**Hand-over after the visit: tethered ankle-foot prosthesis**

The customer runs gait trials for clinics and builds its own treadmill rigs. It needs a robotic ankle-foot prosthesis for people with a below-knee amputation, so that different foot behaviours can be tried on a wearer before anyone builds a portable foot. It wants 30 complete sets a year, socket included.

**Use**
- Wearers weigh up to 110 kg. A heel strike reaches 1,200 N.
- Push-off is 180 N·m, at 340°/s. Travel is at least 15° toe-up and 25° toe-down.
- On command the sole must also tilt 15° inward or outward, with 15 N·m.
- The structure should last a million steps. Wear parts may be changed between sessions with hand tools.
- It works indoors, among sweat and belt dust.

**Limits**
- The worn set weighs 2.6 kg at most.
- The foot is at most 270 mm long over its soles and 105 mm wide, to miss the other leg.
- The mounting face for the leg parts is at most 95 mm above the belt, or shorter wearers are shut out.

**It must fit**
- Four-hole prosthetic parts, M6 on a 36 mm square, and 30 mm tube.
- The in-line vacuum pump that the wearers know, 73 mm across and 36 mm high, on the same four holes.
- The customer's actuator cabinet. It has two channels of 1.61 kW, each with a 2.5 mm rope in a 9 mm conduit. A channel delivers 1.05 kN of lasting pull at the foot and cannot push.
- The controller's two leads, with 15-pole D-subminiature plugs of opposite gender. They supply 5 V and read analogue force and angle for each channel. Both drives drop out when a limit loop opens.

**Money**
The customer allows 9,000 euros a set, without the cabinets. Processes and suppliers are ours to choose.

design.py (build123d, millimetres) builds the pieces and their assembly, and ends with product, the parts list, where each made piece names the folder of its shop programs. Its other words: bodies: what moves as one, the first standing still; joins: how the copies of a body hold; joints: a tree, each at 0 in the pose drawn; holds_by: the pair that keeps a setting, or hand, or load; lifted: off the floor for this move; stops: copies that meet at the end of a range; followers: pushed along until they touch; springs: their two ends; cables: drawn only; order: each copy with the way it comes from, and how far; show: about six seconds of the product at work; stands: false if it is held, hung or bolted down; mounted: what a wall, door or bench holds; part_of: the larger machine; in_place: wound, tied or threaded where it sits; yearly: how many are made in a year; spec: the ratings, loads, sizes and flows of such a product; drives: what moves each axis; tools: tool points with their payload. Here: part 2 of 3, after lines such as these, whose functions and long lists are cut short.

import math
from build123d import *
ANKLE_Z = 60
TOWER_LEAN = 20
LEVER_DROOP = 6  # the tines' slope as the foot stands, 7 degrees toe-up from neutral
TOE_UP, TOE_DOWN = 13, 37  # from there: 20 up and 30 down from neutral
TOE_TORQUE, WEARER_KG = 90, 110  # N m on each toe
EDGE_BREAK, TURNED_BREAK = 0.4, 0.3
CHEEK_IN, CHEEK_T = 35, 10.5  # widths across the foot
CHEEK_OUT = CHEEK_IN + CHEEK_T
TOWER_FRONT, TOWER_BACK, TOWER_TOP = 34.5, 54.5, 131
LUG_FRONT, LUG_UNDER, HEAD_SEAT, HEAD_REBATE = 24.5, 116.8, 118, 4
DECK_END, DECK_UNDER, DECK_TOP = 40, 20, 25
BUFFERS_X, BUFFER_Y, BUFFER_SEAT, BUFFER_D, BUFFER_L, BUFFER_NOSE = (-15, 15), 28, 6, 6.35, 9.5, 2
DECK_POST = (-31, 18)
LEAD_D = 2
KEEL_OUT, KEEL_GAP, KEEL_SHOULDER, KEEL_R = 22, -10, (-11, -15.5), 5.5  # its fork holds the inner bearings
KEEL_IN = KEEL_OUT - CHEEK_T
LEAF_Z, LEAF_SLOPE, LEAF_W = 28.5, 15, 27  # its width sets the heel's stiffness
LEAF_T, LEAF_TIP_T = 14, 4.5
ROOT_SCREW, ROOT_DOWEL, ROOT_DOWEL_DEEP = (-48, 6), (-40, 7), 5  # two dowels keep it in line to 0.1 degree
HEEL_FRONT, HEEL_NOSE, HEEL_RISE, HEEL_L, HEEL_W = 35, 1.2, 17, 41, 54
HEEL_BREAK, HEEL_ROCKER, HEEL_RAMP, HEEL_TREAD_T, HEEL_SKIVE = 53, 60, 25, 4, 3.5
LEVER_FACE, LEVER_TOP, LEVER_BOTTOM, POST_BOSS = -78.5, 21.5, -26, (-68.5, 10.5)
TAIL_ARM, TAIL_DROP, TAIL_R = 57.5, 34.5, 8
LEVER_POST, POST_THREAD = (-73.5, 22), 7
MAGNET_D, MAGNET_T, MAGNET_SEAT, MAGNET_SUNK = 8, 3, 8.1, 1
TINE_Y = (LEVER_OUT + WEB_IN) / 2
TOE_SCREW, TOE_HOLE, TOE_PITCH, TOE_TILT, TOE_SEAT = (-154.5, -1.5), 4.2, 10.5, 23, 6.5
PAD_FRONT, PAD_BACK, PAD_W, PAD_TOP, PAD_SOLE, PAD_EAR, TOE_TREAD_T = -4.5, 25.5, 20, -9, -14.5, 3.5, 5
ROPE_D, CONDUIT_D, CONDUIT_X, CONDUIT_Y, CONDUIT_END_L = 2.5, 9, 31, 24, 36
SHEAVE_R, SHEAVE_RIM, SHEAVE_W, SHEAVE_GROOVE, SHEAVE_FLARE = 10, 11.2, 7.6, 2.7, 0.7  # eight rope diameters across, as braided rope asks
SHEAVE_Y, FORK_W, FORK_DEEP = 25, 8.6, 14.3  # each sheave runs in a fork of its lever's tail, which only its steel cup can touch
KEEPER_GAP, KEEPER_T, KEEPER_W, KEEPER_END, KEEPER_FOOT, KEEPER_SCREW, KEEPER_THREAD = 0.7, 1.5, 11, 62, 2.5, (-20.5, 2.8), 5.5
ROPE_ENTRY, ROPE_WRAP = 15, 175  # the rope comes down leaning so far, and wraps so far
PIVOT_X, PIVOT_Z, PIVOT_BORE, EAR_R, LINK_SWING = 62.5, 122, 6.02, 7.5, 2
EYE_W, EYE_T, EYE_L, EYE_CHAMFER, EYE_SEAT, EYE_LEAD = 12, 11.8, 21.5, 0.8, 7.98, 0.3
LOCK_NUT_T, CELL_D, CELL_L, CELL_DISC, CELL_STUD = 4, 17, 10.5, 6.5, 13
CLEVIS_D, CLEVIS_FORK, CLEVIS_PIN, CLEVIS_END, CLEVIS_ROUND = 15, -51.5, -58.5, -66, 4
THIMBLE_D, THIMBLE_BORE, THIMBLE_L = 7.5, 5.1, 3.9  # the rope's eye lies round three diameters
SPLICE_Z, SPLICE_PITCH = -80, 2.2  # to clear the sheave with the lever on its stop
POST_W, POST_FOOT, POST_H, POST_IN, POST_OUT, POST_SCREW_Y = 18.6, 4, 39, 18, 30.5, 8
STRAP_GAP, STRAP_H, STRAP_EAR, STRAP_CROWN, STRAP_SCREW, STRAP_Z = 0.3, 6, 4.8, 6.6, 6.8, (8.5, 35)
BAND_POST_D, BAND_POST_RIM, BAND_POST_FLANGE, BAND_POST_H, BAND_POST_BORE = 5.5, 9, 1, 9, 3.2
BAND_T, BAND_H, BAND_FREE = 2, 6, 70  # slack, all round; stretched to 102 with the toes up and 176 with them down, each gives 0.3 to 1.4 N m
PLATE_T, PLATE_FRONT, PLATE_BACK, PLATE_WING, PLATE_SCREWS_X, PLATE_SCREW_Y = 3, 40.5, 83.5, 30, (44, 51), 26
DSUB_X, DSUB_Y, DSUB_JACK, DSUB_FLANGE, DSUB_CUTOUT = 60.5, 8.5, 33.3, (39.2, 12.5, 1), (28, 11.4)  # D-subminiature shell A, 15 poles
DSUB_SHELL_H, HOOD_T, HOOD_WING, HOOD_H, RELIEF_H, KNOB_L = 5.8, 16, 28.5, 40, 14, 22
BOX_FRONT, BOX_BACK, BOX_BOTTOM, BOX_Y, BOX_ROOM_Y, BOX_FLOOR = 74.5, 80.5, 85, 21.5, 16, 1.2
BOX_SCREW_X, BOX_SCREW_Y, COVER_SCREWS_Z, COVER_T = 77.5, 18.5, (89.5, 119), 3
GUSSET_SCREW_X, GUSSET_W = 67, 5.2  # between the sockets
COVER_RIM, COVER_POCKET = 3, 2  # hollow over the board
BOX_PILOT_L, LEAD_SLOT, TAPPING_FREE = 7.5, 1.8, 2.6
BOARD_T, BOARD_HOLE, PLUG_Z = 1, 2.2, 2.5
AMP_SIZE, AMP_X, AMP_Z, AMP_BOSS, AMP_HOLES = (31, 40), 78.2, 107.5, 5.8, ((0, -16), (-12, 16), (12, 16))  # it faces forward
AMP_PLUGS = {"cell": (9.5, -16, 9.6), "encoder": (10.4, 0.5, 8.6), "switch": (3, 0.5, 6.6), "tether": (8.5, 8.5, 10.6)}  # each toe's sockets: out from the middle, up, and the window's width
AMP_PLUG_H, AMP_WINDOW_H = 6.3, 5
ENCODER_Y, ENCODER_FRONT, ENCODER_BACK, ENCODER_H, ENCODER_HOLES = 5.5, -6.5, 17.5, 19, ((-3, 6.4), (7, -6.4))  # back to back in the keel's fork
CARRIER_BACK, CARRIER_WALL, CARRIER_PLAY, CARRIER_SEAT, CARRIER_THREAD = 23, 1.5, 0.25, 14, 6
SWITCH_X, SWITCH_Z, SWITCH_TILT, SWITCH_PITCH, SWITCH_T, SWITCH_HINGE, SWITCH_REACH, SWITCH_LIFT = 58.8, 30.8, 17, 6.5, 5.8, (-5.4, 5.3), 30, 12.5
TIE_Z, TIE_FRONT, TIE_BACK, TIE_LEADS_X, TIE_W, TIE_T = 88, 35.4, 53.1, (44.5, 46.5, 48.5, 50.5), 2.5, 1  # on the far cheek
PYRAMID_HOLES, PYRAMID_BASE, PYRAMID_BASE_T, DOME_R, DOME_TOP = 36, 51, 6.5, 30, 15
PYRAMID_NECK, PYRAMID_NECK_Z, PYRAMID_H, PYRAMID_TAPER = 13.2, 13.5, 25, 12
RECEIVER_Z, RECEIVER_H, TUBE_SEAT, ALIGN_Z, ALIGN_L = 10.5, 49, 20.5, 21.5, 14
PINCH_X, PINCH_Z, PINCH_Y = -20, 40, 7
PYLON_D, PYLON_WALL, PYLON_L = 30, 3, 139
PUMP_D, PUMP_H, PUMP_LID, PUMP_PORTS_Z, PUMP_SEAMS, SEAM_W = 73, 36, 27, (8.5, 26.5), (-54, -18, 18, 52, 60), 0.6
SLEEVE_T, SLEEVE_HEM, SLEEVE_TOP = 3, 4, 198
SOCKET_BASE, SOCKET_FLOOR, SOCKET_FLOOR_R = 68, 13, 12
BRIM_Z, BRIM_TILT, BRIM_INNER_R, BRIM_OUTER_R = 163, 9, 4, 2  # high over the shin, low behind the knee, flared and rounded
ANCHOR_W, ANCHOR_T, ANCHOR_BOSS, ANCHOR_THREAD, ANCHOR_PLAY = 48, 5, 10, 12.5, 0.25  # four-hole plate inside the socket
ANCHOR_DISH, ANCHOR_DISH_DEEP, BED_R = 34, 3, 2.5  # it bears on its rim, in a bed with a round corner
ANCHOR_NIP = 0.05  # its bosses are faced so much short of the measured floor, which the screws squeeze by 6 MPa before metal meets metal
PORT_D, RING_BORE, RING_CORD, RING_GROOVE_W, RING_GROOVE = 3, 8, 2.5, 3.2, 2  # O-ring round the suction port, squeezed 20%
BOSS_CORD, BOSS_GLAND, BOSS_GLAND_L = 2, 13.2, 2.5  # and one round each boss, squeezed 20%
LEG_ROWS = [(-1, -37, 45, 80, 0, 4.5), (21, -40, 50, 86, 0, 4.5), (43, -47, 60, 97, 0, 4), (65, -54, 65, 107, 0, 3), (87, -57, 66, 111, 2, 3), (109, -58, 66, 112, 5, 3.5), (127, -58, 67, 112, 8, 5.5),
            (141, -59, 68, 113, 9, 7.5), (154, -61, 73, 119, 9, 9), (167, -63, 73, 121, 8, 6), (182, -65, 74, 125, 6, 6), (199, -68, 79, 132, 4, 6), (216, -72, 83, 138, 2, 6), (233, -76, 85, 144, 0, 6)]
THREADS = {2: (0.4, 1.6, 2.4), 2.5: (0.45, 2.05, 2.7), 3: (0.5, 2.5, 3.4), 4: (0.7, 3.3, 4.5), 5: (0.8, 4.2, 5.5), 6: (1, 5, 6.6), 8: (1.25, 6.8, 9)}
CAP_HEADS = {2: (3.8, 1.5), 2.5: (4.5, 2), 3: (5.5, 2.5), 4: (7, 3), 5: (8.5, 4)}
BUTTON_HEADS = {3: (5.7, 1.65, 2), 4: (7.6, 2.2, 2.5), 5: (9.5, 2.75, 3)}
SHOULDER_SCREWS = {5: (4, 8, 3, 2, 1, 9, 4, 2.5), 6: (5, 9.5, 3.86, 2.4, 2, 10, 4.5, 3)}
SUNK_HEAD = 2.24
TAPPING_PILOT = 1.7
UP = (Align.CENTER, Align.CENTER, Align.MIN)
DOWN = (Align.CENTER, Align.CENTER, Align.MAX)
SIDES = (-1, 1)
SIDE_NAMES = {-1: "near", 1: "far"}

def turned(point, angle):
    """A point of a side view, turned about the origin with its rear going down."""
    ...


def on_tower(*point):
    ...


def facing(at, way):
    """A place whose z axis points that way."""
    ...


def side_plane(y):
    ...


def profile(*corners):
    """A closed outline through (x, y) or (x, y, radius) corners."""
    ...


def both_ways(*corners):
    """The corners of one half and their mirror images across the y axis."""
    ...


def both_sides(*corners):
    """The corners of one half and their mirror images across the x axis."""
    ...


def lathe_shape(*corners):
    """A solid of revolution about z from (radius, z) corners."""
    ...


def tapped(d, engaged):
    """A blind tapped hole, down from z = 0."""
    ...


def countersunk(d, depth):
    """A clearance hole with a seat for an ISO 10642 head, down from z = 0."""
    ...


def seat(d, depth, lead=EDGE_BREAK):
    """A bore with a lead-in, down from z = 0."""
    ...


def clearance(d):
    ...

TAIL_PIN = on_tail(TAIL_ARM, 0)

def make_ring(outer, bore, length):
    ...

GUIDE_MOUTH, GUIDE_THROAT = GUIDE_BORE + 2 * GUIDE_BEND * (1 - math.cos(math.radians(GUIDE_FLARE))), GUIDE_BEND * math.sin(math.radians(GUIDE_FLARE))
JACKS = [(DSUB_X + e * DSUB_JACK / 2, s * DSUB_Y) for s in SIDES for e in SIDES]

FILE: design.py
BOX_SCREWS = [(GUSSET_SCREW_X, 0), *[(BOX_SCREW_X, s * BOX_SCREW_Y) for s in SIDES]]
PLATE_SCREWS = [(x, s * PLATE_SCREW_Y) for s in SIDES for x in PLATE_SCREWS_X]
COVER_SCREWS = [(s * BOX_SCREW_Y, z) for s in SIDES for z in COVER_SCREWS_Z]


def make_connector_plate():
    half = [(PLATE_FRONT, PLATE_WING, 1.5), (TOWER_BACK, PLATE_WING, 2), (TOWER_BACK + 4, BOX_Y, 4), (PLATE_BACK, BOX_Y, 1.5)]
    with BuildPart() as plate:
        with BuildSketch():
            add(profile(*both_sides(*half)))
            with Locations(*[(DSUB_X, s * DSUB_Y) for s in SIDES]):
                RectangleRounded(*DSUB_CUTOUT, 3, mode=Mode.SUBTRACT)
        extrude(amount=PLATE_T)
        with Locations(*JACKS):
            Hole(3 / 2)
        with Locations(*PLATE_SCREWS):
            Hole(clearance(3))
        with Locations(*BOX_SCREWS):
            Hole(TAPPING_FREE / 2)
    return plate.part


def make_board_housing():
    floor, room_top, gusset = BOX_FRONT + BOX_FLOOR, TOWER_TOP - 3, GUSSET_SCREW_X - GUSSET_W / 2
    with BuildPart() as box:
        with BuildSketch(Plane.YZ.offset(BOX_FRONT)):
            add(profile(*both_ways((BOX_Y, BOX_BOTTOM, 2), (BOX_Y, TOWER_TOP))))
        extrude(amount=BOX_BACK - BOX_FRONT)
        with BuildSketch(Plane.XZ):  # gusset under the connector plate
            add(profile((BOX_FRONT, TOWER_TOP), (gusset, TOWER_TOP), (gusset, TOWER_TOP - BOX_PILOT_L - 1), (BOX_FRONT, TOWER_TOP - BOX_PILOT_L - 3)))
        extrude(amount=GUSSET_W / 2, both=True)
        with Locations(*[facing((BOX_BACK, y, z), (1, 0, 0)) for y, z in COVER_SCREWS]):
            Cylinder(2.6, BOX_PILOT_L, align=DOWN)
        with BuildSketch(Plane.YZ.offset(floor)):  # board room
            add(profile(*both_ways((BOX_ROOM_Y, BOX_BOTTOM + 2), (BOX_ROOM_Y, room_top))))
        extrude(amount=BOX_BACK - floor, mode=Mode.SUBTRACT)
        with BuildSketch(Plane.YZ.offset(BOX_FRONT)):  # windows through which the leads are plugged in
            for y, z, wide in AMP_PLUGS.values():
                with Locations((-y, AMP_Z + z), (y, AMP_Z + z)):
                    Rectangle(wide, AMP_WINDOW_H)
        extrude(amount=BOX_FLOOR, mode=Mode.SUBTRACT)
        with Locations(*[facing((AMP_X, y, AMP_Z + z), (1, 0, 0)) for y, z in AMP_HOLES]):
            Cylinder(2.6, AMP_BOSS, align=DOWN)
            Hole(TAPPING_PILOT / 2)
        with Locations(*[facing((BOX_BACK, y, z), (1, 0, 0)) for y, z in COVER_SCREWS]):
            Hole(TAPPING_PILOT / 2)
        with Locations(*[(x, y, TOWER_TOP) for x, y in BOX_SCREWS]):
            Cylinder(TAPPING_PILOT / 2, BOX_PILOT_L, align=DOWN, mode=Mode.SUBTRACT)
        with Locations(*[(x, y, TOWER_TOP) for x, y in JACKS if x > BOX_FRONT]):
            Cylinder(clearance(3), 4, align=DOWN, mode=Mode.SUBTRACT)
    return box.part


def make_board_cover():
    with BuildPart() as cover:
        with BuildSketch():
            add(profile(*both_ways((BOX_Y, BOX_BOTTOM, 2), (BOX_Y, TOWER_TOP - 0.2, 1))))
        extrude(amount=COVER_T)
        with BuildSketch():
            add(profile(*both_ways((BOX_ROOM_Y, BOX_BOTTOM + COVER_RIM, 3.2), (BOX_ROOM_Y, TOWER_TOP - COVER_RIM, 3.2))))
        extrude(amount=COVER_POCKET, mode=Mode.SUBTRACT)
        with Locations(*COVER_SCREWS):
            Hole(TAPPING_FREE / 2)
    return cover.part


def make_amplifier_board():
    with BuildPart() as board:
        with BuildSketch():
            Rectangle(*AMP_SIZE)
        extrude(amount=BOARD_T)
        with Locations(*AMP_HOLES):
            Hole(BOARD_HOLE / 2)
    return board.part


ENCODER_OUTLINE = both_sides((ENCODER_BACK, ENCODER_H / 2), (ENCODER_FRONT, ENCODER_H / 2))


def make_encoder_board():
    with BuildPart() as board:
        with BuildSketch():
            add(profile(*ENCODER_OUTLINE))
        extrude(amount=BOARD_T)
        with Locations(*ENCODER_HOLES):
            Hole(BOARD_HOLE / 2)
    return board.part


def make_encoder_carrier():
    """Fills the keel's fork, and holds an encoder board before the inner end of each shaft."""
    half, room, wall = KEEL_IN - CARRIER_PLAY, ENCODER_H / 2 + CARRIER_PLAY, CARRIER_BACK - CARRIER_WALL
    with BuildPart() as carrier:
        with BuildSketch():
            add(profile(*both_sides((CARRIER_BACK, half), (KEEL_GAP, half, KEEL_R))))
        extrude(amount=room + CARRIER_WALL, both=True)
        for place in (ANKLE.inverse() * encoder for encoder in ENCODERS):
            with BuildSketch(Plane(place)):
                add(profile(*both_sides((wall, room), (KEEL_GAP - 1, room))))
            extrude(amount=half, mode=Mode.SUBTRACT)
            with Locations(place * Pos(CARRIER_BACK, 0, PLUG_Z - LEAD_D / 2)):  # slot that grips the lead's jacket
                Box(2 * CARRIER_WALL, LEAD_SLOT, half, align=UP, mode=Mode.SUBTRACT)
            with Locations(place), Locations(*ENCODER_HOLES):
                Cylinder(TAPPING_PILOT / 2, 2 * ENCODER_Y, align=DOWN, mode=Mode.SUBTRACT)
        with Locations(facing((CARRIER_BACK, 0, 0), (1, 0, 0))):
            CounterBoreHole(clearance(3), 6.5 / 2, CARRIER_BACK - CARRIER_SEAT)
    return carrier.part


# ---------------------------------------------------------------- wearer's parts

def make_pylon():
    return make_ring(PYLON_D, PYLON_D - 2 * PYLON_WALL, PYLON_L)


def leg(inset, hollow=False):
    """The leg's shape, so far inside the sleeve's outside; hollow: further in by the socket's wall."""
    with BuildPart() as shape:
        for z, front, back, wide, tilt, wall in LEG_ROWS:
            with BuildSketch(Plane(Location(((front + back) / 2, 0, z), (0, tilt, 0)))):
                Ellipse((back - front) / 2 - inset - hollow * wall, wide / 2 - inset - hollow * wall)
        loft()
    return shape.part


def make_socket():
    trim = Plane(Location((0, 0, BRIM_Z), (0, BRIM_TILT, 0)))
    with BuildPart() as socket:
        add(leg(SLEEVE_T))
        add(lathe_shape((0, 0), (SOCKET_BASE / 2, 0), (SOCKET_BASE / 2, 3), (90, 55), (90, SLEEVE_TOP), (0, SLEEVE_TOP)), mode=Mode.INTERSECT)
        split(bisect_by=trim, keep=Keep.BOTTOM)
        with BuildPart(mode=Mode.SUBTRACT) as room:
            add(leg(SLEEVE_T, hollow=True))
            split(bisect_by=Plane.XY.offset(SOCKET_FLOOR + ANCHOR_T))
            fillet(room.faces().sort_by(Axis.Z)[0].edges(), SOCKET_FLOOR_R)
        fillet(socket.faces().filter_by(trim)[0].inner_wires()[0].edges(), BRIM_INNER_R)
        fillet(socket.faces().filter_by(trim)[0].outer_wire().edges(), BRIM_OUTER_R)
        with BuildPart(mode=Mode.SUBTRACT) as bed:  # of the four-hole plate
            with BuildSketch(Plane.XY.offset(SOCKET_FLOOR)):
                RectangleRounded(ANCHOR_W + 2 * BED_R, ANCHOR_W + 2 * BED_R, (ANCHOR_W - PYRAMID_HOLES) / 2 + BED_R)
            extrude(amount=4 * ANCHOR_T)
            fillet(bed.edges().group_by(Axis.Z)[0], BED_R)
        with GridLocations(PYRAMID_HOLES, PYRAMID_HOLES, 2, 2):
            Cylinder(ANCHOR_BOSS / 2 + ANCHOR_PLAY, SOCKET_FLOOR, align=UP, mode=Mode.SUBTRACT)
            with Locations(Rot(180, 0, 0)):
                add(seat(BOSS_GLAND, BOSS_GLAND_L), mode=Mode.SUBTRACT)
        Cylinder(PORT_D / 2, SOCKET_FLOOR, align=UP, mode=Mode.SUBTRACT)  # suction port to the pump
        add(make_ring(RING_BORE + 2 * RING_GROOVE_W, RING_BORE, RING_GROOVE), mode=Mode.SUBTRACT)
    return socket.part


def make_socket_plate():
    """Clamps the socket's floor onto the pump; its bosses reach through to the pump's sleeves, and their threads are blind."""
    with BuildPart() as plate:
        with BuildSketch(Plane.XY.offset(SOCKET_FLOOR)):
            RectangleRounded(ANCHOR_W, ANCHOR_W, (ANCHOR_W - PYRAMID_HOLES) / 2)
        extrude(amount=ANCHOR_T)
        with Locations((0, 0, SOCKET_FLOOR)):
            Cylinder(ANCHOR_DISH / 2, ANCHOR_DISH_DEEP, align=UP, mode=Mode.SUBTRACT)
        with Locations((0, 0, ANCHOR_NIP)), GridLocations(PYRAMID_HOLES, PYRAMID_HOLES, 2, 2):
            add(lathe_shape((0, 0), (ANCHOR_BOSS / 2 - EDGE_BREAK, 0), (ANCHOR_BOSS / 2, EDGE_BREAK), (ANCHOR_BOSS / 2, SOCKET_FLOOR), (0, SOCKET_FLOOR)))
            with Locations(Rot(180, 0, 0)):
                add(tapped(6, ANCHOR_THREAD), mode=Mode.SUBTRACT)
        Hole(PORT_D / 2)
    return plate.part


def make_sleeve():
    with BuildPart() as sleeve:
        add(leg(0))
        add(leg(SLEEVE_T + 0.2), mode=Mode.SUBTRACT)
        split(bisect_by=Plane.XY.offset(SLEEVE_HEM))
        split(bisect_by=Plane.XY.offset(SLEEVE_TOP), keep=Keep.BOTTOM)
    return sleeve.part


def make_pyramid():
    half, slope = PYRAMID_BASE / 2, math.tan(math.radians(PYRAMID_TAPER))
    with BuildPart() as pyramid:
        with Locations((0, 0, DOME_TOP - DOME_R)):
            Sphere(DOME_R)
        split(bisect_by=Plane.XY.offset(PYRAMID_BASE_T))
        with BuildSketch():
            RectangleRounded(PYRAMID_BASE, PYRAMID_BASE, 6)
        extrude(amount=PYRAMID_BASE_T)
        for z in (PYRAMID_NECK_Z - 1, PYRAMID_H):
            with BuildSketch(Plane.XY.offset(z)):
                side = PYRAMID_NECK + 2 * (z - PYRAMID_NECK_Z) * slope
                RectangleRounded(side, side, 1.5)
        loft()
        for angle in range(0, 360, 90):  # relief in each edge
            with BuildSketch(Plane(Rot(0, 0, angle) * Plane.XZ.offset(half).location)):
                add(profile(*both_ways((12, 2.2), (8.5, 5.3))))
            extrude(amount=-2, mode=Mode.SUBTRACT)
        with Locations((0, 0, PYRAMID_BASE_T)):
            with GridLocations(PYRAMID_HOLES, PYRAMID_HOLES, 2, 2):
                add(countersunk(6, PYRAMID_BASE_T), mode=Mode.SUBTRACT)
                Cylinder(SUNK_HEAD * 6 / 2 + 0.1, DOME_TOP, align=UP, mode=Mode.SUBTRACT)
        Hole(7 / 2)
    return pyramid.part


# tips of the four alignment screws on the pyramid's faces, in the tube clamp; z points out along each screw
ALIGN_TIPS = [Rot(0, 0, angle) * Location((PYRAMID_NECK / 2 + (ALIGN_Z - PYRAMID_NECK_Z) * math.tan(math.radians(PYRAMID_TAPER)), 0, ALIGN_Z - RECEIVER_Z), (0, 90 + PYRAMID_TAPER, 0)) for angle in range(0, 360, 90)]


def make_tube_clamp():
    collar = 30.5
    with BuildPart() as clamp:
        add(lathe_shape((13.5, 0), (16.8, 0), (21.8, 11, 2), (16.5, 19.5, 2), (16.5, collar - 0.6), (17.5, collar), (17.5, RECEIVER_H - 0.5), (17, RECEIVER_H), (PYLON_D / 2 + 0.4, RECEIVER_H),
                        (PYLON_D / 2, RECEIVER_H - 0.4), (PYLON_D / 2, TUBE_SEAT), (13.5, TUBE_SEAT)))
        with BuildSketch(Plane.XZ):
            add(profile((-15.6, collar + 0.5), (-15.6, RECEIVER_H - 1), (-25.5, RECEIVER_H - 2.5, 6), (-25.5, collar + 3, 6)))
        extrude(amount=PINCH_Y, both=True)
        with Locations((-12, 0, RECEIVER_H - 1)):
            Box(8, 2 * PINCH_Y, RECEIVER_H - collar - 1.5, align=DOWN)
        with Locations((0, 0, TUBE_SEAT)):
            Cylinder(PYLON_D / 2, RECEIVER_H, align=UP, mode=Mode.SUBTRACT)
        with Locations((0, 0, DOME_TOP - DOME_R - RECEIVER_Z)):
            Sphere(DOME_R, mode=Mode.SUBTRACT)
        with PolarLocations(37.5, 4, 45):  # scallops between the screws
            Cylinder(19.5, 19, align=UP, mode=Mode.SUBTRACT)
        with Locations((-20, 0, collar - 6)):  # slit
            Box(16, 1.5, RECEIVER_H, align=UP, mode=Mode.SUBTRACT)
        with Locations(*ALIGN_TIPS):
            Cylinder(8 / 2, 2 * ALIGN_L, align=UP, mode=Mode.SUBTRACT)
        with Locations(facing((PINCH_X, 0, PINCH_Z), (0, -1, 0))):
            Cylinder(5 / 2, 2 * PINCH_Y, align=DOWN, mode=Mode.SUBTRACT)
            Cylinder(clearance(5), 2 * PINCH_Y, align=UP, mode=Mode.SUBTRACT)
            with Locations((0, 0, PINCH_Y - 2)):
                Cylinder(4.5, 2 * PINCH_Y, align=UP, mode=Mode.SUBTRACT)
    return clamp.part


PUMP_BUTTON = Rot(0, 0, 24) * facing((0, -PUMP_D / 2 + 1.5, 17), (0, -1, 0))


def make_vacuum_pump():
    r = PUMP_D / 2
    with BuildPart() as pump:
        add(lathe_shape((0, 0), (r, 0, 1.5), (r, PUMP_LID - 0.4), (r - 0.4, PUMP_LID), (r, PUMP_LID + 0.4), (r, PUMP_H, 2), (0, PUMP_H)))
        with Locations(*[Rot(0, 0, angle) * Pos(0, -r, PUMP_LID) for angle in PUMP_SEAMS]):  # seams between the case's panels
            Box(SEAM_W, 2 * SEAM_W, PUMP_LID, align=DOWN, mode=Mode.SUBTRACT)
        with BuildSketch(Plane.XY.offset(sum(PUMP_PORTS_Z) / 2)):  # and between the ports
            Circle(r)
            Circle(r - SEAM_W, mode=Mode.SUBTRACT)
            add(profile((0, 0), *[turned((0, -PUMP_D), -angle) for angle in PUMP_SEAMS[1:3]]), mode=Mode.INTERSECT)
        extrude(amount=SEAM_W / 2, both=True, mode=Mode.SUBTRACT)
        charging, exhaust = [facing((0, -r - 0.5, z), (0, -1, 0)) for z in PUMP_PORTS_Z]
        with Locations(charging, exhaust):
            Cylinder(7.5, 4, align=DOWN)
            add(seat(10, 4, 1), mode=Mode.SUBTRACT)
        with Locations(charging):
            Cylinder(2, 7, align=DOWN, mode=Mode.SUBTRACT)
        with Locations(exhaust):  # filter cap
            add(lathe_shape((0, -4), (3.5, -4), (3.5, -0.5, 1), (0, -0.5)))
        with Locations(facing((0, -r - 0.5, PUMP_PORTS_Z[0] - 6.4), (0, -1, 0))):  # charging lamp
            Cylinder(0.8, 0.5, align=UP)
        with Locations(PUMP_BUTTON):
            Cylinder(4.5, 4, align=UP, mode=Mode.SUBTRACT)
        with Locations((r, 0, 15)):  # battery door
            Box(3, 22, 18)
            with Locations((1.5, -7, -3)):  # nail slot of its latch
                Box(1.2, 1.2, 10, mode=Mode.SUBTRACT)
        with GridLocations(PYRAMID_HOLES, PYRAMID_HOLES, 2, 2):
            Hole(clearance(6))
        with Locations((0, 0, PUMP_H)):
            Hole(PORT_D / 2, 6)
    return pump.part


def make_pump_button():
    return lathe_shape((0, 0), (4.5, 0), (4.5, 2.2, 0.5), (2.8, 2.2), (2.4, 1.8), (0, 1.8))


# ---------------------------------------------------------------- bought parts

def key_socket(across, depth):
    with BuildPart() as socket:
        with BuildSketch():
            RegularPolygon(across / 2, 6, major_radius=False)
        extrude(amount=-depth)
    return socket.part


def screw(d, length, head, key, top):
    """Shank down from z = 0 under a head given as (radius, z) corners."""
    with BuildPart() as bolt:
        add(lathe_shape((0, -length), (0.38 * d, -length), (d / 2, 0.12 * d - length), *head, (0, top)))
        with Locations((0, 0, top)):
            add(key_socket(key, 0.45 * d), mode=Mode.SUBTRACT)
    return bolt.part


def make_cap_screw(d, length):
    head, key = CAP_HEADS[d]
    return screw(d, length, [(d / 2, 0), (head / 2, 0), (head / 2, 0.9 * d), (0.45 * head, d)], key, d)


def make_button_screw(d, length):
    head, high, key = BUTTON_HEADS[d]
    return screw(d, length, [(d / 2, 0), (head / 2, 0), (head / 2, 0.15 * high), (0.38 * head, 0.8 * high, 0.4 * head), (0.22 * head, high)], key, high)


def make_sunk_screw(d, length):
    return screw(d, length, [(d / 2, (d - SUNK_HEAD * d) / 2), (SUNK_HEAD * d / 2, 0)], 0.63 * d, 0)


def make_set_screw(d, length):
    return screw(d, length, [(d / 2, 0)], d / 2, 0)

def make_tapping_screw(length):
    with BuildPart() as bolt:
        add(lathe_shape((0, -length), (0.2, -length), (1.1, 1.76 - length), (1.1, 0), (2.1, 0), (2.1, 1.06), (1.4, 1.83), (0, 1.83)))
        with Locations((0, 0, 1.83)):
            for angle in (0, 90):
                Box(2.2, 0.5, 1, rotation=(0, 0, angle), align=DOWN, mode=Mode.SUBTRACT)
    return bolt.part


def make_nut(d, across, high, collar=0):
    r, cut = across / math.sqrt(3), 0.3 * (across / math.sqrt(3) - across / 2) * 2
    with BuildPart() as nut:
        with BuildSketch():
            RegularPolygon(across / 2, 6, major_radius=False)
        extrude(amount=high)
        add(lathe_shape((0, 0), (across / 2 - 0.05, 0), (r + 0.05, cut), (r + 0.05, high - cut), (across / 2 - 0.05, high), (0, high)), mode=Mode.INTERSECT)
        if collar:
            with Locations((0, 0, high)):
                Cone(0.47 * across, 0.4 * across, collar, align=UP)
        Hole(d / 2)
    return nut.part


def make_shoulder_screw(d, length):
    """To ISO 7379; the shoulder's end at z = 0."""
    thread_d, thread_l, neck_d, neck_l, relief, head, high, key = SHOULDER_SCREWS[d]
    shank = [(thread_d / 2, -neck_l), (neck_d / 2, -neck_l), (neck_d / 2, 0), (d / 2, 0), (d / 2, length - relief), (0.47 * d, length - relief), (0.47 * d, length)]
    return screw(thread_d, thread_l, [*shank, (head / 2, length), (head / 2, length + high - EDGE_BREAK), (head / 2 - EDGE_BREAK, length + high)], key, length + high)


def make_dowel(d, length):
    r, cut = d / 2, d / 10
    return lathe_shape((0, 0), (r - cut, 0), (r, cut), (r, length - cut), (r - cut, length), (0, length))


def make_magnet():
    """Magnetised across its diameter."""
    with BuildPart() as magnet:
        Cylinder(MAGNET_D / 2, MAGNET_T, align=UP)
        chamfer(magnet.edges().filter_by(GeomType.CIRCLE), 0.15)
    return magnet.part


def make_needle_cup(bore, length):
    with BuildPart() as cup:
        Cylinder(bore / 2 + 2, length)
        fillet(cup.edges().filter_by(GeomType.CIRCLE), 0.4)
        Cylinder(bore / 2 + 1.5, length - 1, mode=Mode.SUBTRACT)
        Hole(bore / 2 + 0.3)
    return cup.part


def make_needles(bore, length):
    """A full ring of needles, drawn as one piece."""
    middle = (bore + 1.5) / 2
    with BuildPart() as needles:
        Cylinder(middle + 0.375, length - 1.2)
        Hole(middle - 0.3)
        with PolarLocations(middle, int(2 * math.pi * middle / 1.5)):
            Cylinder(0.74, length - 2.2)
    return needles.part


def make_load_cell():
    """In-line tension cell with two M8 studs; its upper shoulder at z = 0."""
    boss = (CELL_L - CELL_DISC) / 2
    with BuildPart() as cell:
        upper = [(0, CELL_STUD), (3.2, CELL_STUD), (4, CELL_STUD - 0.8), (4, 0), (6, 0), (6, -boss), (CELL_D / 2 - 0.5, -boss), (CELL_D / 2, -boss - 0.5), (CELL_D / 2, -boss - 2), (CELL_D / 2 - 0.4, -boss - 2.2)]
        add(lathe_shape(*upper, *[(r, -CELL_L - z) for r, z in reversed(upper)]))
        with Locations(facing((1 - CELL_D / 2, 0, -CELL_L / 2), (-1, 0, 0))):
            Cylinder(1.8, 4, align=UP)  # lead outlet
    return cell.part


def make_rope_splice():
    """The lock of the splice that closes a rope's eye, as two turns round the standing part."""
    with BuildPart() as splice:
        with Locations(*[(0, 0, s * SPLICE_PITCH / 2) for s in SIDES]):
            Torus(ROPE_D, ROPE_D / 2)
    return splice.part


def make_o_ring(bore, cord):
    with BuildPart() as ring:
        Torus((bore + cord) / 2, cord / 2)
    return ring.part


def make_lead_tie():
    """Drawn tight round the far cheek's tower and four leads."""
    under = CHEEK_IN - LEAD_D
    inside = profile((TIE_FRONT, CHEEK_OUT), (TIE_FRONT, CHEEK_IN), (TIE_LEADS_X[0] - 0.5, under), (TIE_LEADS_X[-1] + 0.7, under), (TIE_BACK, CHEEK_IN), (TIE_BACK, CHEEK_OUT))
    with BuildPart() as tie:
        with BuildSketch():
            offset(inside, TIE_T)
            add(inside, mode=Mode.SUBTRACT)
        extrude(amount=TIE_W / 2, both=True)
        with Locations((TIE_LEADS_X[0] - 5, under - 1.5, 0)):
            Box(5, 3.6, 4.7)
    return tie.part


def make_rope_bight():
    """The turn of rope that lies in a sheave's groove, from its front round to its back."""
    with BuildPart() as bight:
        with BuildSketch():
            with Locations((-SHEAVE_R, 0)):
                Circle(ROPE_D / 2)
        revolve(axis=Axis((0, 0, 0), (0, -1, 0)), revolution_arc=ROPE_WRAP)
    return bight.part


def make_buffer():
    return lathe_shape((0, 0), (BUFFER_D / 2, 0), (BUFFER_D / 2, -BUFFER_L, BUFFER_NOSE), (0, -BUFFER_L))


def make_return_band():
    """A rubber loop from the lever's post, at the origin, up over the deck's edge to the deck's post."""
    reach, rise = math.hypot(*tuple(BAND_SPAN)[:2]), BAND_SPAN.Z
    lower = [(-6, -0.3), (6, 0.5, 10), (25, rise, 30), (reach + 6, rise)]
    with BuildPart() as band:
        with BuildSketch(Plane.XY.offset(-1)):
            with Locations((reach / 2, 0)):
                SlotCenterToCenter(reach, BAND_POST_D + 2 * BAND_T)
                SlotCenterToCenter(reach, BAND_POST_D - 0.2, mode=Mode.SUBTRACT)
        extrude(amount=rise + BAND_H + 2)
        with BuildSketch(Plane.XZ):
            add(profile(*lower, *[(c[0], c[1] + BAND_H, *c[2:]) for c in reversed(lower)]))
        extrude(amount=BAND_POST_RIM, both=True, mode=Mode.INTERSECT)
    return band.part


def d_shape(wide, high):
    return profile(*both_ways((wide / 2, high / 2, 2.4), (wide / 2 - high * math.tan(math.radians(10)), -high / 2, 2.4)))


DSUB_POLES = [(2.77 * (k - (count - 1) / 2), y) for count, y in ((8, 1.42), (7, -1.42)) for k in range(count)]


def dsub_face(male):
    """The mating end of a D-subminiature connector, up from z = 0: pins in a shell, or a block with their holes."""
    with BuildPart() as face:
        with BuildSketch():
            add(d_shape(26.3, 9.2) if male else d_shape(25, 7.9))
            if male:
                add(d_shape(25.1, 8), mode=Mode.SUBTRACT)
        extrude(amount=DSUB_SHELL_H - 0.5)
        with Locations(*DSUB_POLES):
            Cylinder(0.5 if male else 0.6, DSUB_SHELL_H - 0.5, align=UP, mode=Mode.ADD if male else Mode.SUBTRACT)
    return face.part


def make_dsub_socket(male):
    """Panel connector with solder cups; the flange lies on z = 0."""
    long, wide, thick = DSUB_FLANGE
    with BuildPart() as socket:
        with BuildSketch():
            RectangleRounded(long, wide, 1)
        extrude(amount=thick)
        with Locations((0, 0, thick)):
            add(dsub_face(male))
        with BuildSketch():
            RectangleRounded(DSUB_CUTOUT[0] - 0.8, DSUB_CUTOUT[1] - 0.8, 3)
        extrude(amount=-4)
        with Locations(*[(x, y, -4) for x, y in DSUB_POLES]):
            Cylinder(0.8, 2.5, align=DOWN)
        with GridLocations(DSUB_JACK, 0, 2, 1):
            Hole(3.1 / 2)
    return socket.part


def make_jack_screw():
    with BuildPart() as jack:
        with BuildSketch():
            RegularPolygon(4.75 / 2, 6, major_radius=False, rotation=30)
        extrude(amount=DSUB_SHELL_H)
        Cylinder(3 / 2, 5, align=DOWN)
        with Locations((0, 0, DSUB_SHELL_H)):
            Cylinder(3 / 2, 4.8, align=DOWN, mode=Mode.SUBTRACT)
    return jack.part


def make_tether_plug(male):
    """Moulded hood with its ribbed strain relief; the hood's face lies on z = 0."""
    with BuildPart() as plug:
        with BuildSketch(Plane.XZ):
            add(profile(*both_ways((20.3, 0, 0.5), (20.3, HOOD_WING, 1.5))))
        extrude(amount=5, both=True)
        with BuildSketch(Plane.XZ):
            add(profile(*both_ways((13.2, 0), (13.2, 18, 8), (6.3, HOOD_H, 1.5))))
        extrude(amount=HOOD_T / 2, both=True)
        chamfer([e for e in plug.edges() if abs(abs(e.center().Y) - HOOD_T / 2) < 0.01 and e.center().Z > 0.01], 1.2)
        for s in SIDES:  # grip panels
            with BuildSketch(side_plane(s * HOOD_T / 2)):
                add(profile(*both_ways((9, 6, 1), (9, 18, 1))))
                add(profile(*both_ways((8, 22, 1), (3.8, 35, 1))))
            extrude(amount=0.6, both=True, mode=Mode.SUBTRACT)
        with Locations((0, 0, HOOD_H)):
            Cone(4.6, 4, RELIEF_H, align=UP)
            for rib in range(4):
                with Locations((0, 0, 1.2 + rib * 3.5)):
                    Cylinder(6 - 0.25 * rib, 2.3, align=UP)
        with Locations(Rot(0, 180, 0)):
            add(dsub_face(male))
        with GridLocations(DSUB_JACK, 0, 2, 1):
            Hole(3.2 / 2)
    return plug.part


def make_thumbscrew():
    with BuildPart() as knob:
        add(lathe_shape((0, -HOOD_WING - 3.5), (1.5, -HOOD_WING - 3.5), (1.5, 0), (3.5, 0), (3, KNOB_L, 0.6), (0, KNOB_L)))
        with Locations((0, 0, KNOB_L)):
            Box(1, 8, 1.5, align=DOWN, mode=Mode.SUBTRACT)
    return knob.part


def make_switch_case():
    """Subminiature 13 x 6 switch, on its side on z = 0, with its three terminals."""
    with BuildPart() as case:
        with Locations((0, 1.75, 0)):
            Box(12.8, 6.5, SWITCH_T, align=UP)
        chamfer(case.edges().filter_by(Axis.Z), 0.4)
        with GridLocations(SWITCH_PITCH, 0, 2, 1):
            Hole(2.2 / 2)
        with Locations((-1.5, 3.6, SWITCH_T / 2)):
            Box(2.5, 2.8, 1.7, mode=Mode.SUBTRACT)
        with Locations((*SWITCH_HINGE, SWITCH_T / 2)):  # lugs for the lever
            Cylinder(0.9, SWITCH_T)
            Cylinder(0.95, 3.4, mode=Mode.SUBTRACT)
            Cylinder(0.45, SWITCH_T, mode=Mode.SUBTRACT)
        with Locations((0, -3.25, SWITCH_T / 2)), GridLocations(5.08, 0, 3, 1):
            Box(0.5, 3.5, 1.2)
    return case.part


def make_switch_lever():
    with BuildPart() as lever:
        with Locations(Location((*SWITCH_HINGE, SWITCH_T / 2), (0, 0, SWITCH_LIFT))):
            Cylinder(0.6, 3.2)
            Cylinder(0.4, SWITCH_T - 0.4)
            with Locations((SWITCH_REACH / 2, 0, 0)):
                Box(SWITCH_REACH, 0.3, 3.2)
        with Locations(facing((-1.5, 4, SWITCH_T / 2), (0, 1, 0))):
            Cylinder(0.8, 2.1, align=UP)
    return lever.part


# ---------------------------------------------------------------- places

ANKLE = Pos(0, 0, ANKLE_Z)
TOWER = ANKLE * Rot(0, TOWER_LEAN, 0)
LEVER = ANKLE * Rot(0, -LEVER_DROOP, 0)
LEAF = Pos(0, 0, LEAF_Z) * Rot(0, LEAF_SLOPE, 0)
ROOT_HOLES, DOWEL_HOLES = [[LEAF * Pos(x, s * y, LEAF_T) for s in SIDES] for x, y in (ROOT_SCREW, ROOT_DOWEL)]  # where leaf and keel meet
HEEL = Pos(HEEL_FRONT, 0, HEEL_TREAD_T + HEEL_NOSE) * Rot(0, -HEEL_RISE, 0)
LEAF_FOOT = LEAF.inverse() * HEEL  # the heel pad's top, seen from the leaf
LINKS = [TOWER * Pos(PIVOT_X, s * SHEAVE_Y, PIVOT_Z) * Rot(0, -LINK_SWING, 0) for s in SIDES]
SHAFTS = [LEVER * Location((0, s * TINE_Y, 0), (90 * s, 0, 0)) for s in SIDES]  # z points to the middle
POST = TOWER * Pos(CONDUIT_X, 0, TOWER_TOP)
DECK = ANKLE * Pos(0, 0, DECK_TOP)
TAIL = LEVER * Pos(TAIL_PIN[0], 0, TAIL_PIN[1])
KEEPERS = [TAIL * Pos(0, s * SHEAVE_Y, 0) * Rot(0, TAIL_DROP, 0) for s in SIDES]
KEEPER_HOLES = {side: [LEVER.inverse() * place * Location((KEEPER_SCREW[0], s * KEEPER_SCREW[1], -TAIL_R), (180, 0, 0)) for s in SIDES] for side, place in zip(SIDES, KEEPERS)}  # in each lever
TOES = [LEVER * Pos(TOE_SCREW[0], s * TINE_Y, TOE_SCREW[1]) * Rot(0, TOE_TILT, 0) for s in SIDES]
SOCKETS = [TOWER * Pos(DSUB_X, s * DSUB_Y, TOWER_TOP + PLATE_T) for s in SIDES]
PLUGS = [place * Pos(0, 0, DSUB_FLANGE[2] + DSUB_SHELL_H) for place in SOCKETS]
AMPLIFIER = TOWER * Plane((AMP_X + BOARD_T, 0, AMP_Z), x_dir=(0, -1, 0), z_dir=(-1, 0, 0)).location
ENCODERS = [ANKLE * Plane((0, s * ENCODER_Y, 0), x_dir=(1, 0, 0), z_dir=(0, s, 0)).location for s in SIDES]
SWITCHES = [ANKLE * Pos(SWITCH_X, y, SWITCH_Z) * Rot(0, 180 - SWITCH_TILT, 0) * Rot(90, 0, 0) for y in (SWITCH_T - CHEEK_IN, CHEEK_IN)]
PYLON = DECK * Pos(0, 0, RECEIVER_Z + TUBE_SEAT)
PUMP = PYLON * Pos(0, 0, PYLON_L + TUBE_SEAT + RECEIVER_Z)
STUMP = PUMP * Pos(0, 0, PUMP_H)
PYRAMIDS = [DECK, PUMP * Rot(180, 0, 0)]
CLAMPS = [place * Pos(0, 0, RECEIVER_Z) for place in PYRAMIDS]
PYRAMID_SCREWS = [Pos(a * PYRAMID_HOLES / 2, b * PYRAMID_HOLES / 2, 0) for a in SIDES for b in SIDES]
BAND_POSTS = [LEVER * Pos(LEVER_POST[0], s * LEVER_POST[1], LEVER_TOP) for s in SIDES] + [DECK * Pos(DECK_POST[0], s * DECK_POST[1], 0) for s in SIDES]
BAND_ENDS = [(place * Pos(0, 0, BAND_POST_H / 2)).position for place in BAND_POSTS]
BAND_SPAN = BAND_ENDS[2] - BAND_ENDS[0]
BANDS = [Pos(BAND_ENDS[k] - Vector(0, 0, BAND_H / 2)) * Rot(0, 0, -s * math.degrees(math.atan2(BAND_SPAN.Y, BAND_SPAN.X))) for k, s in enumerate(SIDES)]
BIGHTS = [TAIL * Pos(0, s * SHEAVE_Y, 0) * Rot(0, LEVER_DROOP + ROPE_ENTRY, 0) for s in SIDES]
STRAPS = [POST * Pos(0, s * CONDUIT_Y, z) * Rot(0, 0, 90 - 90 * s) for s in SIDES for z in STRAP_Z]


def across(x, y, z):
    """A place on the side that y lies on, with its z axis pointing outward."""
    return Location((x, y, z), (-math.copysign(90, y), 0, 0))


def at(place, x=0, y=0, z=0):
    return [round(v, 3) for v in (place * Pos(x, y, z)).position]


def way(place, x=0, y=0, z=0):
    return [round(v, 4) for v in ((place * Pos(x, y, z)).position - place.position).normalized()]


def copies(name, *numbers):
    return [f"{name}-{n}" for n in numbers]


def put(names, source, travel):
    return {"put": names if isinstance(names, list) else [names], "from": source, "travel": travel}


def made(folder, material, finish, **more):
    return {"folder": folder, "material": material, "finish": finish, **more}


def standard(name, finish="stainless steel"):
    return {"bought": name, "finish": finish}


def unit(name, material, finish, grams, **more):
    return {"bought": name, "material": material, "finish": finish, "grams": grams, **more}


def thread(male, d, start, end):
    return {"male": male, "d": d, "pitch": THREADS[d][0], "from": list(start), "to": list(end)}


def cable(d, finish, *through):
    return {"d": d, "finish": finish, "through": [list(point) for point in through]}


def rope_down(s):
    """From the conduit through the tower head to the sheave."""
    return cable(ROPE_D, ROPE, ("frame", at(POST, 0, s * CONDUIT_Y, POST_FOOT + 4), way(POST, z=-1)), ("frame", at(TOWER, CONDUIT_X + (GUIDE_MOUTH - ROPE_D) / 2 - 0.2, s * CONDUIT_Y, HEAD_SEAT), way(TOWER, 0.12, 0, -1)),
                 (f"{SIDE_NAMES[s]} toe", at(BIGHTS[s > 0], -SHEAVE_R), way(BIGHTS[s > 0], z=-1)))


def rope_up(s):
    """From the sheave up through the splice, over the thimble and back into the splice."""
    leave, link, body = BIGHTS[s > 0] * Rot(0, -ROPE_WRAP, 0), LINKS[s > 0], f"{SIDE_NAMES[s]} link"
    turns = [link * Pos(0, 0, CLEVIS_PIN) * Rot(0, -angle, 0) for angle in (-10, 40, 90, 140, 190)]
    return cable(ROPE_D, ROPE, (f"{SIDE_NAMES[s]} toe", at(leave, -SHEAVE_R), way(leave, z=-1)), (body, at(link, z=SPLICE_Z), way(link, z=1)),
                 *[(body, at(turn, (THIMBLE_D + ROPE_D) / 2), way(turn, z=1)) for turn in turns],
                 (body, at(link, -ROPE_D, 0, SPLICE_Z + SPLICE_PITCH), way(link, 0.1, 0, -1)))


def link_swing(toe):
    """How far a link swings to line up with the rope that leaves its sheave."""
    (x, z), (pivot_x, pivot_z) = turned((TAIL_ARM, 0), TAIL_DROP - LEVER_DROOP + toe), on_tower(PIVOT_X, PIVOT_Z)
    lean = math.atan2(pivot_x - x, pivot_z - z) - math.asin(SHEAVE_R / math.hypot(pivot_x - x, pivot_z - z))
    return round(math.degrees(lean) - TOWER_LEAN + LINK_SWING, 1)


def toes(*angles):
    """The near and the far toe at these angles, with their sheaves and links."""
    return {f"{name} {joint}": value for name, angle in zip(SIDE_NAMES.values(), angles) for joint, value in (("toe", angle), ("sheave", round(angle * SHEAVE_TURNS)), ("link", link_swing(angle)))}


def through_tie(k):
    return [(TOWER, (TIE_LEADS_X[k], CHEEK_IN - LEAD_D / 2, TIE_Z + s * TIE_W), (0, 0, 1)) for s in SIDES]


def tether(d, finish, start, *points):
    """A conduit or lead from its fitting up behind the calf."""
    return cable(d, finish, ("frame", at(start), way(start, z=1)), *[("frame", list(p), way(Location(), *w)) for p, w in points])


def lead(d, *points):
    """A sensor lead through (place, point, direction) on the frame."""
    return cable(d, "black rubber", *[("frame", at(place, *p), way(place, *w)) for place, p, w in points])


def board_plug(name, s):
    """A lead's end, in one toe's socket on the amplifier board."""
    y, z, _ = AMP_PLUGS[name]
    return TOWER, (AMP_X - AMP_PLUG_H, s * y, AMP_Z + z), (1, 0, 0)


def up_tower(k, name, s):
    """Under the tie on the far cheek, then back across, before the far link, to the board."""
    x, z, y = TIE_LEADS_X[k], TIE_Z + 22 - 2.5 * k, s * AMP_PLUGS[name][0]
    return [*through_tie(k), (TOWER, (x, 24, z), (0, -1, 0)), (TOWER, (x, y + 10, z), (0, -1, 0)), (TOWER, (x + 10, y, z), (1, 0, 0)), board_plug(name, s)]


def cell_lead(s):
    """It hangs in a loop, so that it carries no force past the cell."""
    link, outlet = LINKS[s > 0], -EYE_L - LOCK_NUT_T - CELL_L / 2
    loop = [(TOWER, (43.5, s * 17, 90), (0, -s, -0.2)), (TOWER, (52, s * 8.5, 88.5), (1, 0, 0)), board_plug("cell", s)]
    return cable(LEAD_D, "black rubber", (f"{SIDE_NAMES[s]} link", at(link, -CELL_D / 2 - 3, 0, outlet), way(link, x=-1)), *[("frame", at(place, *p), way(place, *w)) for place, p, w in loop])


def encoder_lead(s):
    """Back between the levers' tails, and up the tower."""
    k = 1 + (s > 0)
    return lead(LEAD_D, *[(ENCODERS[s > 0], (x, 0, PLUG_Z), (1, 0, 0)) for x in (ENCODER_BACK, CARRIER_BACK + 2)], (ANKLE, (52, s * 3, 5), (1, 0, 0.6)), *[(MARKER, (s + 1, 3 * (s + 1), z - 2 * (s + 1)), (0, 0, 1)) for z in (-2, 2)],
                (TOWER, (TIE_LEADS_X[k], 22, 72), (-0.1, 1, 0.8)), *up_tower(k, "encoder", s))


ALLOY, SOFT_ALLOY, CASE_STEEL = "aluminium 7075-T6", "aluminium 6061-T6", "case-hardening steel 16MnCr5"
BLACK, BRIGHT, ROPE = "#17181a anodised aluminium", "aluminium", "#c9c2a8 plastic"
BOWDEN = "Bowden cable of an off-board 1.61 kW servo actuator: lined conduit 9 mm, 12-strand HMPE rope 2.5 mm, 7 kN, with a spliced eye"
NEAR, FAR, ABOVE, BELOW, BEHIND = [0, -1, 0], [0, 1, 0], [0, 0, 1], [0, 0, -1], [1, 0, 0]
UP_TOWER, BEHIND_TOWER, UP_LINK, DOWN_LINK = way(TOWER, z=1), way(TOWER, x=1), way(LINKS[0], z=1), way(LINKS[0], z=-1)
UNDER_TAIL, UNDER_LEAF, OVER_HEEL, UNDER_HEEL = way(KEEPERS[0], z=-1), way(LEAF, z=-1), way(HEEL, z=1), way(HEEL, z=-1)
EACH_TOE = ((1, "near"), (2, "far"))  # the number of its copies, and its name
EACH_SIDE = ((1, NEAR, FAR), (2, FAR, NEAR))  # and the ways outward and inward
HN1210, HN0808 = "full-complement drawn cup needle bearing HN1210, 12 x 16 x 10, greased", "full-complement drawn cup needle bearing HN0808, 8 x 12 x 8, greased"
PUMP_NAME = "prosthetic in-line vacuum pump, four-hole, with metal bolt sleeves and its own cell"
SWITCH_NAME = "subminiature microswitch with long lever, 13 x 6, 3 A, solder pins"
SHEAVE_TURNS = -TAIL_ARM / SHEAVE_R - 1  # degrees on its pin for one of its toe: it rolls along the standing rope behind it
MARKER = TOWER * Pos(55.5, -3, 56)  # tells the near encoder's lead from the far one

product = {
    "name": "Tethered robotic ankle-foot prosthesis",
    "yearly": 30,
    "part_of": "prosthesis emulator with its actuator and controller cabinets",
    "stands": False,
    "mounted": ["Socket-1"],  # the wearer's leg holds it
    "pieces": {
        "Near cheek": made("near_cheek", ALLOY, BLACK),
        "Far cheek": made("far_cheek", ALLOY, BLACK),
        "Deck": made("deck", ALLOY, BLACK),
        "Tower head": made("tower_head", ALLOY, BLACK),
        "Axle cap": made("axle_cap", SOFT_ALLOY, BRIGHT),
        "Lead clamp": made("lead_clamp", SOFT_ALLOY, BRIGHT),
        "Keel": made("keel", ALLOY, BLACK),
        "Heel spring": made("heel_spring", "pultruded GRP", "#20222a plastic"),
        "Spring clamp": made("spring_clamp", ALLOY, BLACK),
        "Heel plate": made("heel_plate", ALLOY, BRIGHT),
        "Heel pad": made("heel_pad", "PA12", "black plastic"),
        "Heel tread": made("heel_tread", "rubber", "black rubber"),
        "Near toe lever": made("near_toe_lever", ALLOY, BLACK),
        "Far toe lever": made("far_toe_lever", ALLOY, BLACK),
        "Toe tine": made("toe_tine", ALLOY, BLACK),
        "Toe pad": made("toe_pad", "ABS", "black plastic"),
        "Toe tread": made("toe_tread", "rubber", "black rubber"),
        "Ankle shaft": made("ankle_shaft", CASE_STEEL, "bright steel"),
        "Thrust washer": made("thrust_washer", "phosphor bronze", "bronze"),
        "Sheave": made("sheave", ALLOY, BRIGHT),
        "Sheave pin": made("sheave_pin", CASE_STEEL, "bright steel"),
        "Rope keeper": made("rope_keeper", "PA12", "black plastic"),
        "Band post": made("band_post", SOFT_ALLOY, BRIGHT),
        "Cell eye": made("cell_eye", ALLOY, BRIGHT),
        "Rope clevis": made("rope_clevis", ALLOY, BRIGHT),
        "Rope thimble": made("rope_thimble", ALLOY, BRIGHT),
        "Conduit post": made("conduit_post", SOFT_ALLOY, BRIGHT),
        "Rope guide": made("rope_guide", "stainless steel 303", "stainless steel"),
        "Conduit strap": made("conduit_strap", SOFT_ALLOY, BRIGHT),
        "Connector plate": made("connector_plate", SOFT_ALLOY, BRIGHT),
        "Board housing": made("board_housing", "PA12", "black plastic"),
        "Board cover": made("board_cover", SOFT_ALLOY, BRIGHT),
        "Amplifier board": made("amplifier_board", "FR4", "green plastic"),
        "Encoder board": made("encoder_board", "FR4", "green plastic"),
        "Encoder carrier": made("encoder_carrier", "PA12", "black plastic"),
        "Pylon": made("pylon", ALLOY, "#2f6470 anodised aluminium"),
        "Socket": made("socket", "PA12", "#25292d paint"),
        "Socket plate": made("socket_plate", ALLOY, BRIGHT),
        "Sleeve": unit("prosthetic suspension sleeve, 3 mm neoprene", "foam", "#1b1e25 rubber", 130),
        "Vacuum pump": unit(PUMP_NAME, "PA6-GF30", "#1d2226 plastic", 200),
        "Pump button": unit(PUMP_NAME, "ABS", "white plastic", 0.2),
        "Pyramid": unit("four-hole male pyramid adapter, M6 on 36 mm square", "titanium", "stainless steel", 84),
        "Tube clamp": unit("30 mm tube clamp adapter with pyramid receiver", "titanium", "stainless steel", 72,
                           threads=[*[thread(False, 8, at(tip, z=5.5), at(tip, z=11.5)) for tip in ALIGN_TIPS], thread(False, 5, (PINCH_X, 0.75, PINCH_Z), (PINCH_X, PINCH_Y, PINCH_Z))]),
        "Ankle bearing cup": unit(HN1210, "case-hardened sheet steel", "bright steel", 2.6),
        "Ankle bearing needles": unit(HN1210, "bearing steel 100Cr6 needles", "bright steel", 2.9),
        "Sheave bearing cup": unit(HN0808, "case-hardened sheet steel", "bright steel", 1.5),
        "Sheave bearing needles": unit(HN0808, "bearing steel 100Cr6 needles", "bright steel", 1.6),
        "Eye bush": unit("wrapped composite bush 6 x 8 x 10", "steel, bronze and PTFE", "bronze", 1.6),
        "Load cell": unit("in-line tension load cell 1.1 kN, 2 mV/V, 5 V, six-wire, M8 studs", "stainless steel", "stainless steel", 23,
                          threads=[thread(True, 8, (0, 0, 0), (0, 0, CELL_STUD)), thread(True, 8, (0, 0, -CELL_L), (0, 0, -CELL_L - CELL_STUD))]),
        "Pivot screw": unit("shoulder screw 6 x 20, M5, ISO 7379, A2", "stainless steel", "stainless steel", 8, threads=[thread(True, 5, (0, 0, -2.4), (0, 0, -9.5))]),
        "Clevis screw": unit("shoulder screw 5 x 10, M4, A2", "stainless steel", "stainless steel", 4, threads=[thread(True, 4, (0, 0, -2), (0, 0, -8))]),
        "Conduit end": unit(BOWDEN, "steel", "#22272c plastic", 6),  # end, bight and splice are lengths of one cable, whose rest is under "cables"
        "Rope bight": unit(BOWDEN, "rope", ROPE, 0.2),
        "Rope splice": unit(BOWDEN, "rope", ROPE, 0.3),
        "Return band": unit(f"latex elastic band, 6 x 2 mm, {BAND_FREE} mm round", "rubber NR", "#5fb8b8 rubber", 0.8),
        "Stop buffer": unit("polyurethane buffer 6.35 x 9.5, 90 Shore A", "TPU", "black rubber", 0.35),
        "Port seal": standard("ORING 8x2.5", "black rubber"),
        "Boss seal": standard("ORING 10x2", "black rubber"),
        "Lead tie": unit("cable tie 2.5 x 100, nylon, 80 N", "pa66", "black plastic", 0.3, flexible=True),
        "Encoder magnet": standard("MAGNET 8x3", "nickel"),
        "Limit switch case": unit(SWITCH_NAME, "pbt", "black plastic", 0.5),
        "Limit switch lever": unit(SWITCH_NAME, "stainless steel 301", "stainless steel", 0.1),
        "Lead marker": unit("cable marker ring for 2 mm lead", "PVC", "#c0281e plastic", 0.05),
        "Tether socket": unit("D-subminiature panel socket, female, 15 poles, solder cups, 3 A", "steel", "nickel", 6),
        "Tether inlet": unit("D-subminiature panel plug, male, 15 poles, solder cups, 3 A", "steel", "nickel", 6),  # of the other gender, so that the leads can't be swapped
        "Jack screw": unit("D-subminiature jack screw M3", "brass", "nickel", 0.9, threads=[thread(True, 3, (0, 0, 0), (0, 0, -5)), thread(False, 3, (0, 0, DSUB_SHELL_H), (0, 0, 1))]),
        "Tether plug": unit("moulded D-subminiature plug, male, 15 poles, on its 3.5 m lead", "PVC", "#7f8a88 plastic", 26),
        "Tether coupler": unit("moulded D-subminiature socket, female, 15 poles, on its 3.5 m lead", "PVC", "#7f8a88 plastic", 26),
        "Thumbscrew": unit("D-subminiature thumbscrew M3", "steel", "#7f8a88 plastic", 2.5, threads=[thread(True, 3, (0, 0, -HOOD_WING), (0, 0, -HOOD_WING - 3.5))]),
        # Screws in metal go in with medium threadlocker, except those that have a lock nut and the thumbscrews.
        "Deck screw": standard("ISO4762 M4x12", "zinc steel"),  # class 12.9, zinc flake, drawn to 6 kN (4.5 N m); the rear ones hold the cheeks against the toes' torque
        "Post screw": standard("ISO4762 M4x12"),
        "Heel screw": standard("ISO4762 M4x12 with thread lock"),  # tightened to 1 N m only, as its head bears across the leaf's fibres
        "Heel nut": standard("ISO4032 M4"),
        "Key screw": standard("ISO7380 M3x16"),
        "Head screw": standard("ISO7380 M5x12"),
        "Head dowel": standard("ISO2338 4x10"),
        "Keel screw": standard("ISO10642 M4x16", "blackened steel"),
        "Keel dowel": standard("ISO2338 4x8"),
        "Root screw": standard("ISO10642 M5x25", "blackened steel"),
        "Root dowel": standard("ISO2338 4x8"),
        "Cap screw": standard("ISO10642 M2x8"),
        "Carrier screw": standard("ISO4762 M3x30"),
        "Tine screw": standard("ISO4762 M5x14"),
        "Toe screw": standard("ISO7380 M4x25", "blackened steel"),
        "Toe nut": standard("ISO10511 M4"),
        "Keeper screw": standard("ISO4762 M2.5x8"),
        "Band screw": standard("ISO4762 M3x16"),
        "Clamp screw": standard("ISO4762 M3x10"),
        "Cell nut": standard("ISO4035 M8"),
        "Clevis washer": standard("ISO7089 M4"),
        "Clevis nut": standard("ISO10511 M4"),
        "Link nut": standard("ISO7040 M5"),
        "Pivot washer": standard("ISO7089 M5"),
        "Strap screw": standard("ISO4762 M2.5x10"),
        "Plate screw": standard("ISO4762 M3x8"),
        "Housing screw": standard("TAPPING 2.2x9.5"),
        "Board screw": standard("TAPPING 2.2x6.5"),
        "Switch screw": standard("ISO4762 M2x8"),
        "Pyramid screw": standard("ISO10642 M6x16"),
        "Socket screw": standard("ISO10642 M6x55"),
        "Alignment screw": standard("ISO4026 M8x14", "blackened steel"),
        "Pinch screw": standard("ISO4762 M5x12", "zinc steel"),  # class 12.9, zinc flake, tightened to 10 N m
    },
    # Needles move with their shafts, and each rope's bight and splice with its lever and its link
    "bodies": {
        "frame": ["Deck-1", "Near cheek-1", "Far cheek-1", "Keel-1"],
        **{f"{name} toe": [f"{name.title()} toe lever-1",
                           *[f"{piece}-{n}" for piece in ("Ankle shaft", "Encoder magnet", "Toe tine", "Toe pad", "Toe tread", "Sheave pin", "Rope keeper", "Sheave bearing needles", "Rope bight", "Band post", "Band screw")],
                           *[f"{piece}-{k}" for piece in ("Thrust washer", "Ankle bearing needles", "Tine screw", "Toe screw", "Toe nut", "Keeper screw") for k in (2 * n - 1, 2 * n)]] for n, name in EACH_TOE},
        **{f"{name} sheave": [f"Sheave-{n}", f"Sheave bearing cup-{n}"] for n, name in EACH_TOE},
        **{f"{name} link": [*[f"{piece}-{n}" for piece in ("Cell eye", "Eye bush", "Load cell", "Rope clevis", "Rope thimble", "Clevis screw", "Clevis washer", "Clevis nut", "Rope splice")],
                            *copies("Cell nut", 2 * n - 1, 2 * n)] for n, name in EACH_TOE},
        **{f"{name} switch lever": [f"Limit switch lever-{n}"] for n, name in EACH_TOE},
    },
    "joins": [
        *[[f"Ankle bearing cup-{n + 1}", housing, "press"] for n, housing in enumerate(("Near cheek-1", "Keel-1", "Keel-1", "Far cheek-1"))],
        ["Heel tread-1", "Heel pad-1", "glue"], ["Sleeve-1", "Socket-1", "press"],
        *[join for n, name in EACH_TOE for join in (
            [f"Ankle shaft-{n}", f"{name.title()} toe lever-1", "press"], [f"Sheave pin-{n}", f"{name.title()} toe lever-1", "press"], [f"Head dowel-{n}", f"{name.title()} cheek-1", "press"],
            [f"Encoder magnet-{n}", f"Ankle shaft-{n}", "glue"], [f"Toe tread-{n}", f"Toe pad-{n}", "glue"], [f"Sheave bearing cup-{n}", f"Sheave-{n}", "press"], [f"Eye bush-{n}", f"Cell eye-{n}", "press"],
            [f"Root dowel-{n}", "Keel-1", "press"], [f"Keel dowel-{n}", "Keel-1", "press"], [f"Rope guide-{n}", "Tower head-1", "press"], [f"Tube clamp-{n}", "Pylon-1", "clamp"])],
        *[[f"Conduit strap-{n}", f"Conduit end-{(n + 1) // 2}", "clamp"] for n in (1, 2, 3, 4)],
        *[[buffer, "Deck-1", "press"] for buffer in copies("Stop buffer", 1, 2, 3, 4)],
        ["Lead tie-1", "Far cheek-1", "tie"],
    ],
    "joints": [
        # Two independent hinges on one axis. In push-off the toes stay down and lift the wearer
        *[{"name": f"{name} toe", "type": "hinge", "on": "frame", "moves": f"{name} toe", "at": at(SHAFTS[n - 1]), "axis": FAR, "range": [-TOE_DOWN, TOE_UP], "lifted": True} for n, name in EACH_TOE],
        *[{"name": f"{name} sheave", "type": "hinge", "on": f"{name} toe", "moves": f"{name} sheave", "at": at(BIGHTS[n - 1]), "axis": FAR} for n, name in EACH_TOE],
        *[{"name": f"{name} link", "type": "hinge", "on": "frame", "moves": f"{name} link", "at": at(LINKS[n - 1]), "axis": FAR, "range": [-1, 5], "holds_by": "load"} for n, name in EACH_TOE],  # its rope lines it up
        # Each switch is set to open at 7.4 degrees, with its toe 1.5 past the working range and 2.5 short of the stop face, where it stands at 10.5.
        # The rope, 275 N m a radian, then takes up the servo's braking: 5 degrees of overrun are 12 N m on a face that bears 90.
        *[{"name": f"{name} limit switch", "type": "hinge", "on": "frame", "moves": f"{name} switch lever", "at": at(SWITCHES[n - 1], *SWITCH_HINGE, SWITCH_T / 2), "axis": FAR, "range": [0, 10.5]} for n, name in EACH_TOE],
    ],
    "stops": [{"joint": f"{name} toe", "at": end, "between": [f"{name.title()} toe lever-1", f"Stop buffer-{buffer}"]} for n, name in EACH_TOE for end, buffer in ((TOE_UP, n), (-TOE_DOWN, n + 2))],
    "followers": [{"joint": f"{name} limit switch", "between": [f"Limit switch lever-{n}", f"{name.title()} toe lever-1"], "toward": -1} for n, name in EACH_TOE],
    "springs": [{"copy": f"Return band-{n}", "from": ["frame", list(BAND_ENDS[n + 1])], "to": [f"{name} toe", list(BAND_ENDS[n - 1])]} for n, name in EACH_TOE],
    # 90 N m on an arm of 51 to 57 mm is 880 to 790 N in each strand and in the load cell; 340 degrees a second is 0.68 m/s of rope, 0.53 kW.
    # Both toes together give 180 N m of push-off; one alone, 28.5 mm off the middle, gives 17 N m of inversion or eversion, and 10 degrees between them tilt the sole by 24.
    # Each toe has its own 1.61 kW servomotor (6 N m lasting, 5:1 gearhead, 40 mm drum: 1.05 kN behind the conduit's friction) in the actuator cabinet. It pulls toe-down only, and the controller caps it at 90 N m.
    # The spliced ropes work at an eighth of their strength at most. If one parts, its toe gives way as far as the toe-up stop face and the wearer can fall, so the foot is used only under an overhead harness.
    "drives": [{"joint": f"{name} toe", "by": [f"Conduit end-{n}", f"Rope bight-{n}"], "rated": TOE_TORQUE, "peak": TOE_TORQUE, "speed": 340, "brake": False} for n, name in EACH_TOE],

    "tools": [{"on": f"Toe tread-{k + 1}", "at": at(toe, (PAD_FRONT + PAD_BACK) / 2, 0, PAD_SOLE - TOE_TREAD_T), "payload_kg": WEARER_KG / 2} for k, toe in enumerate(TOES)],
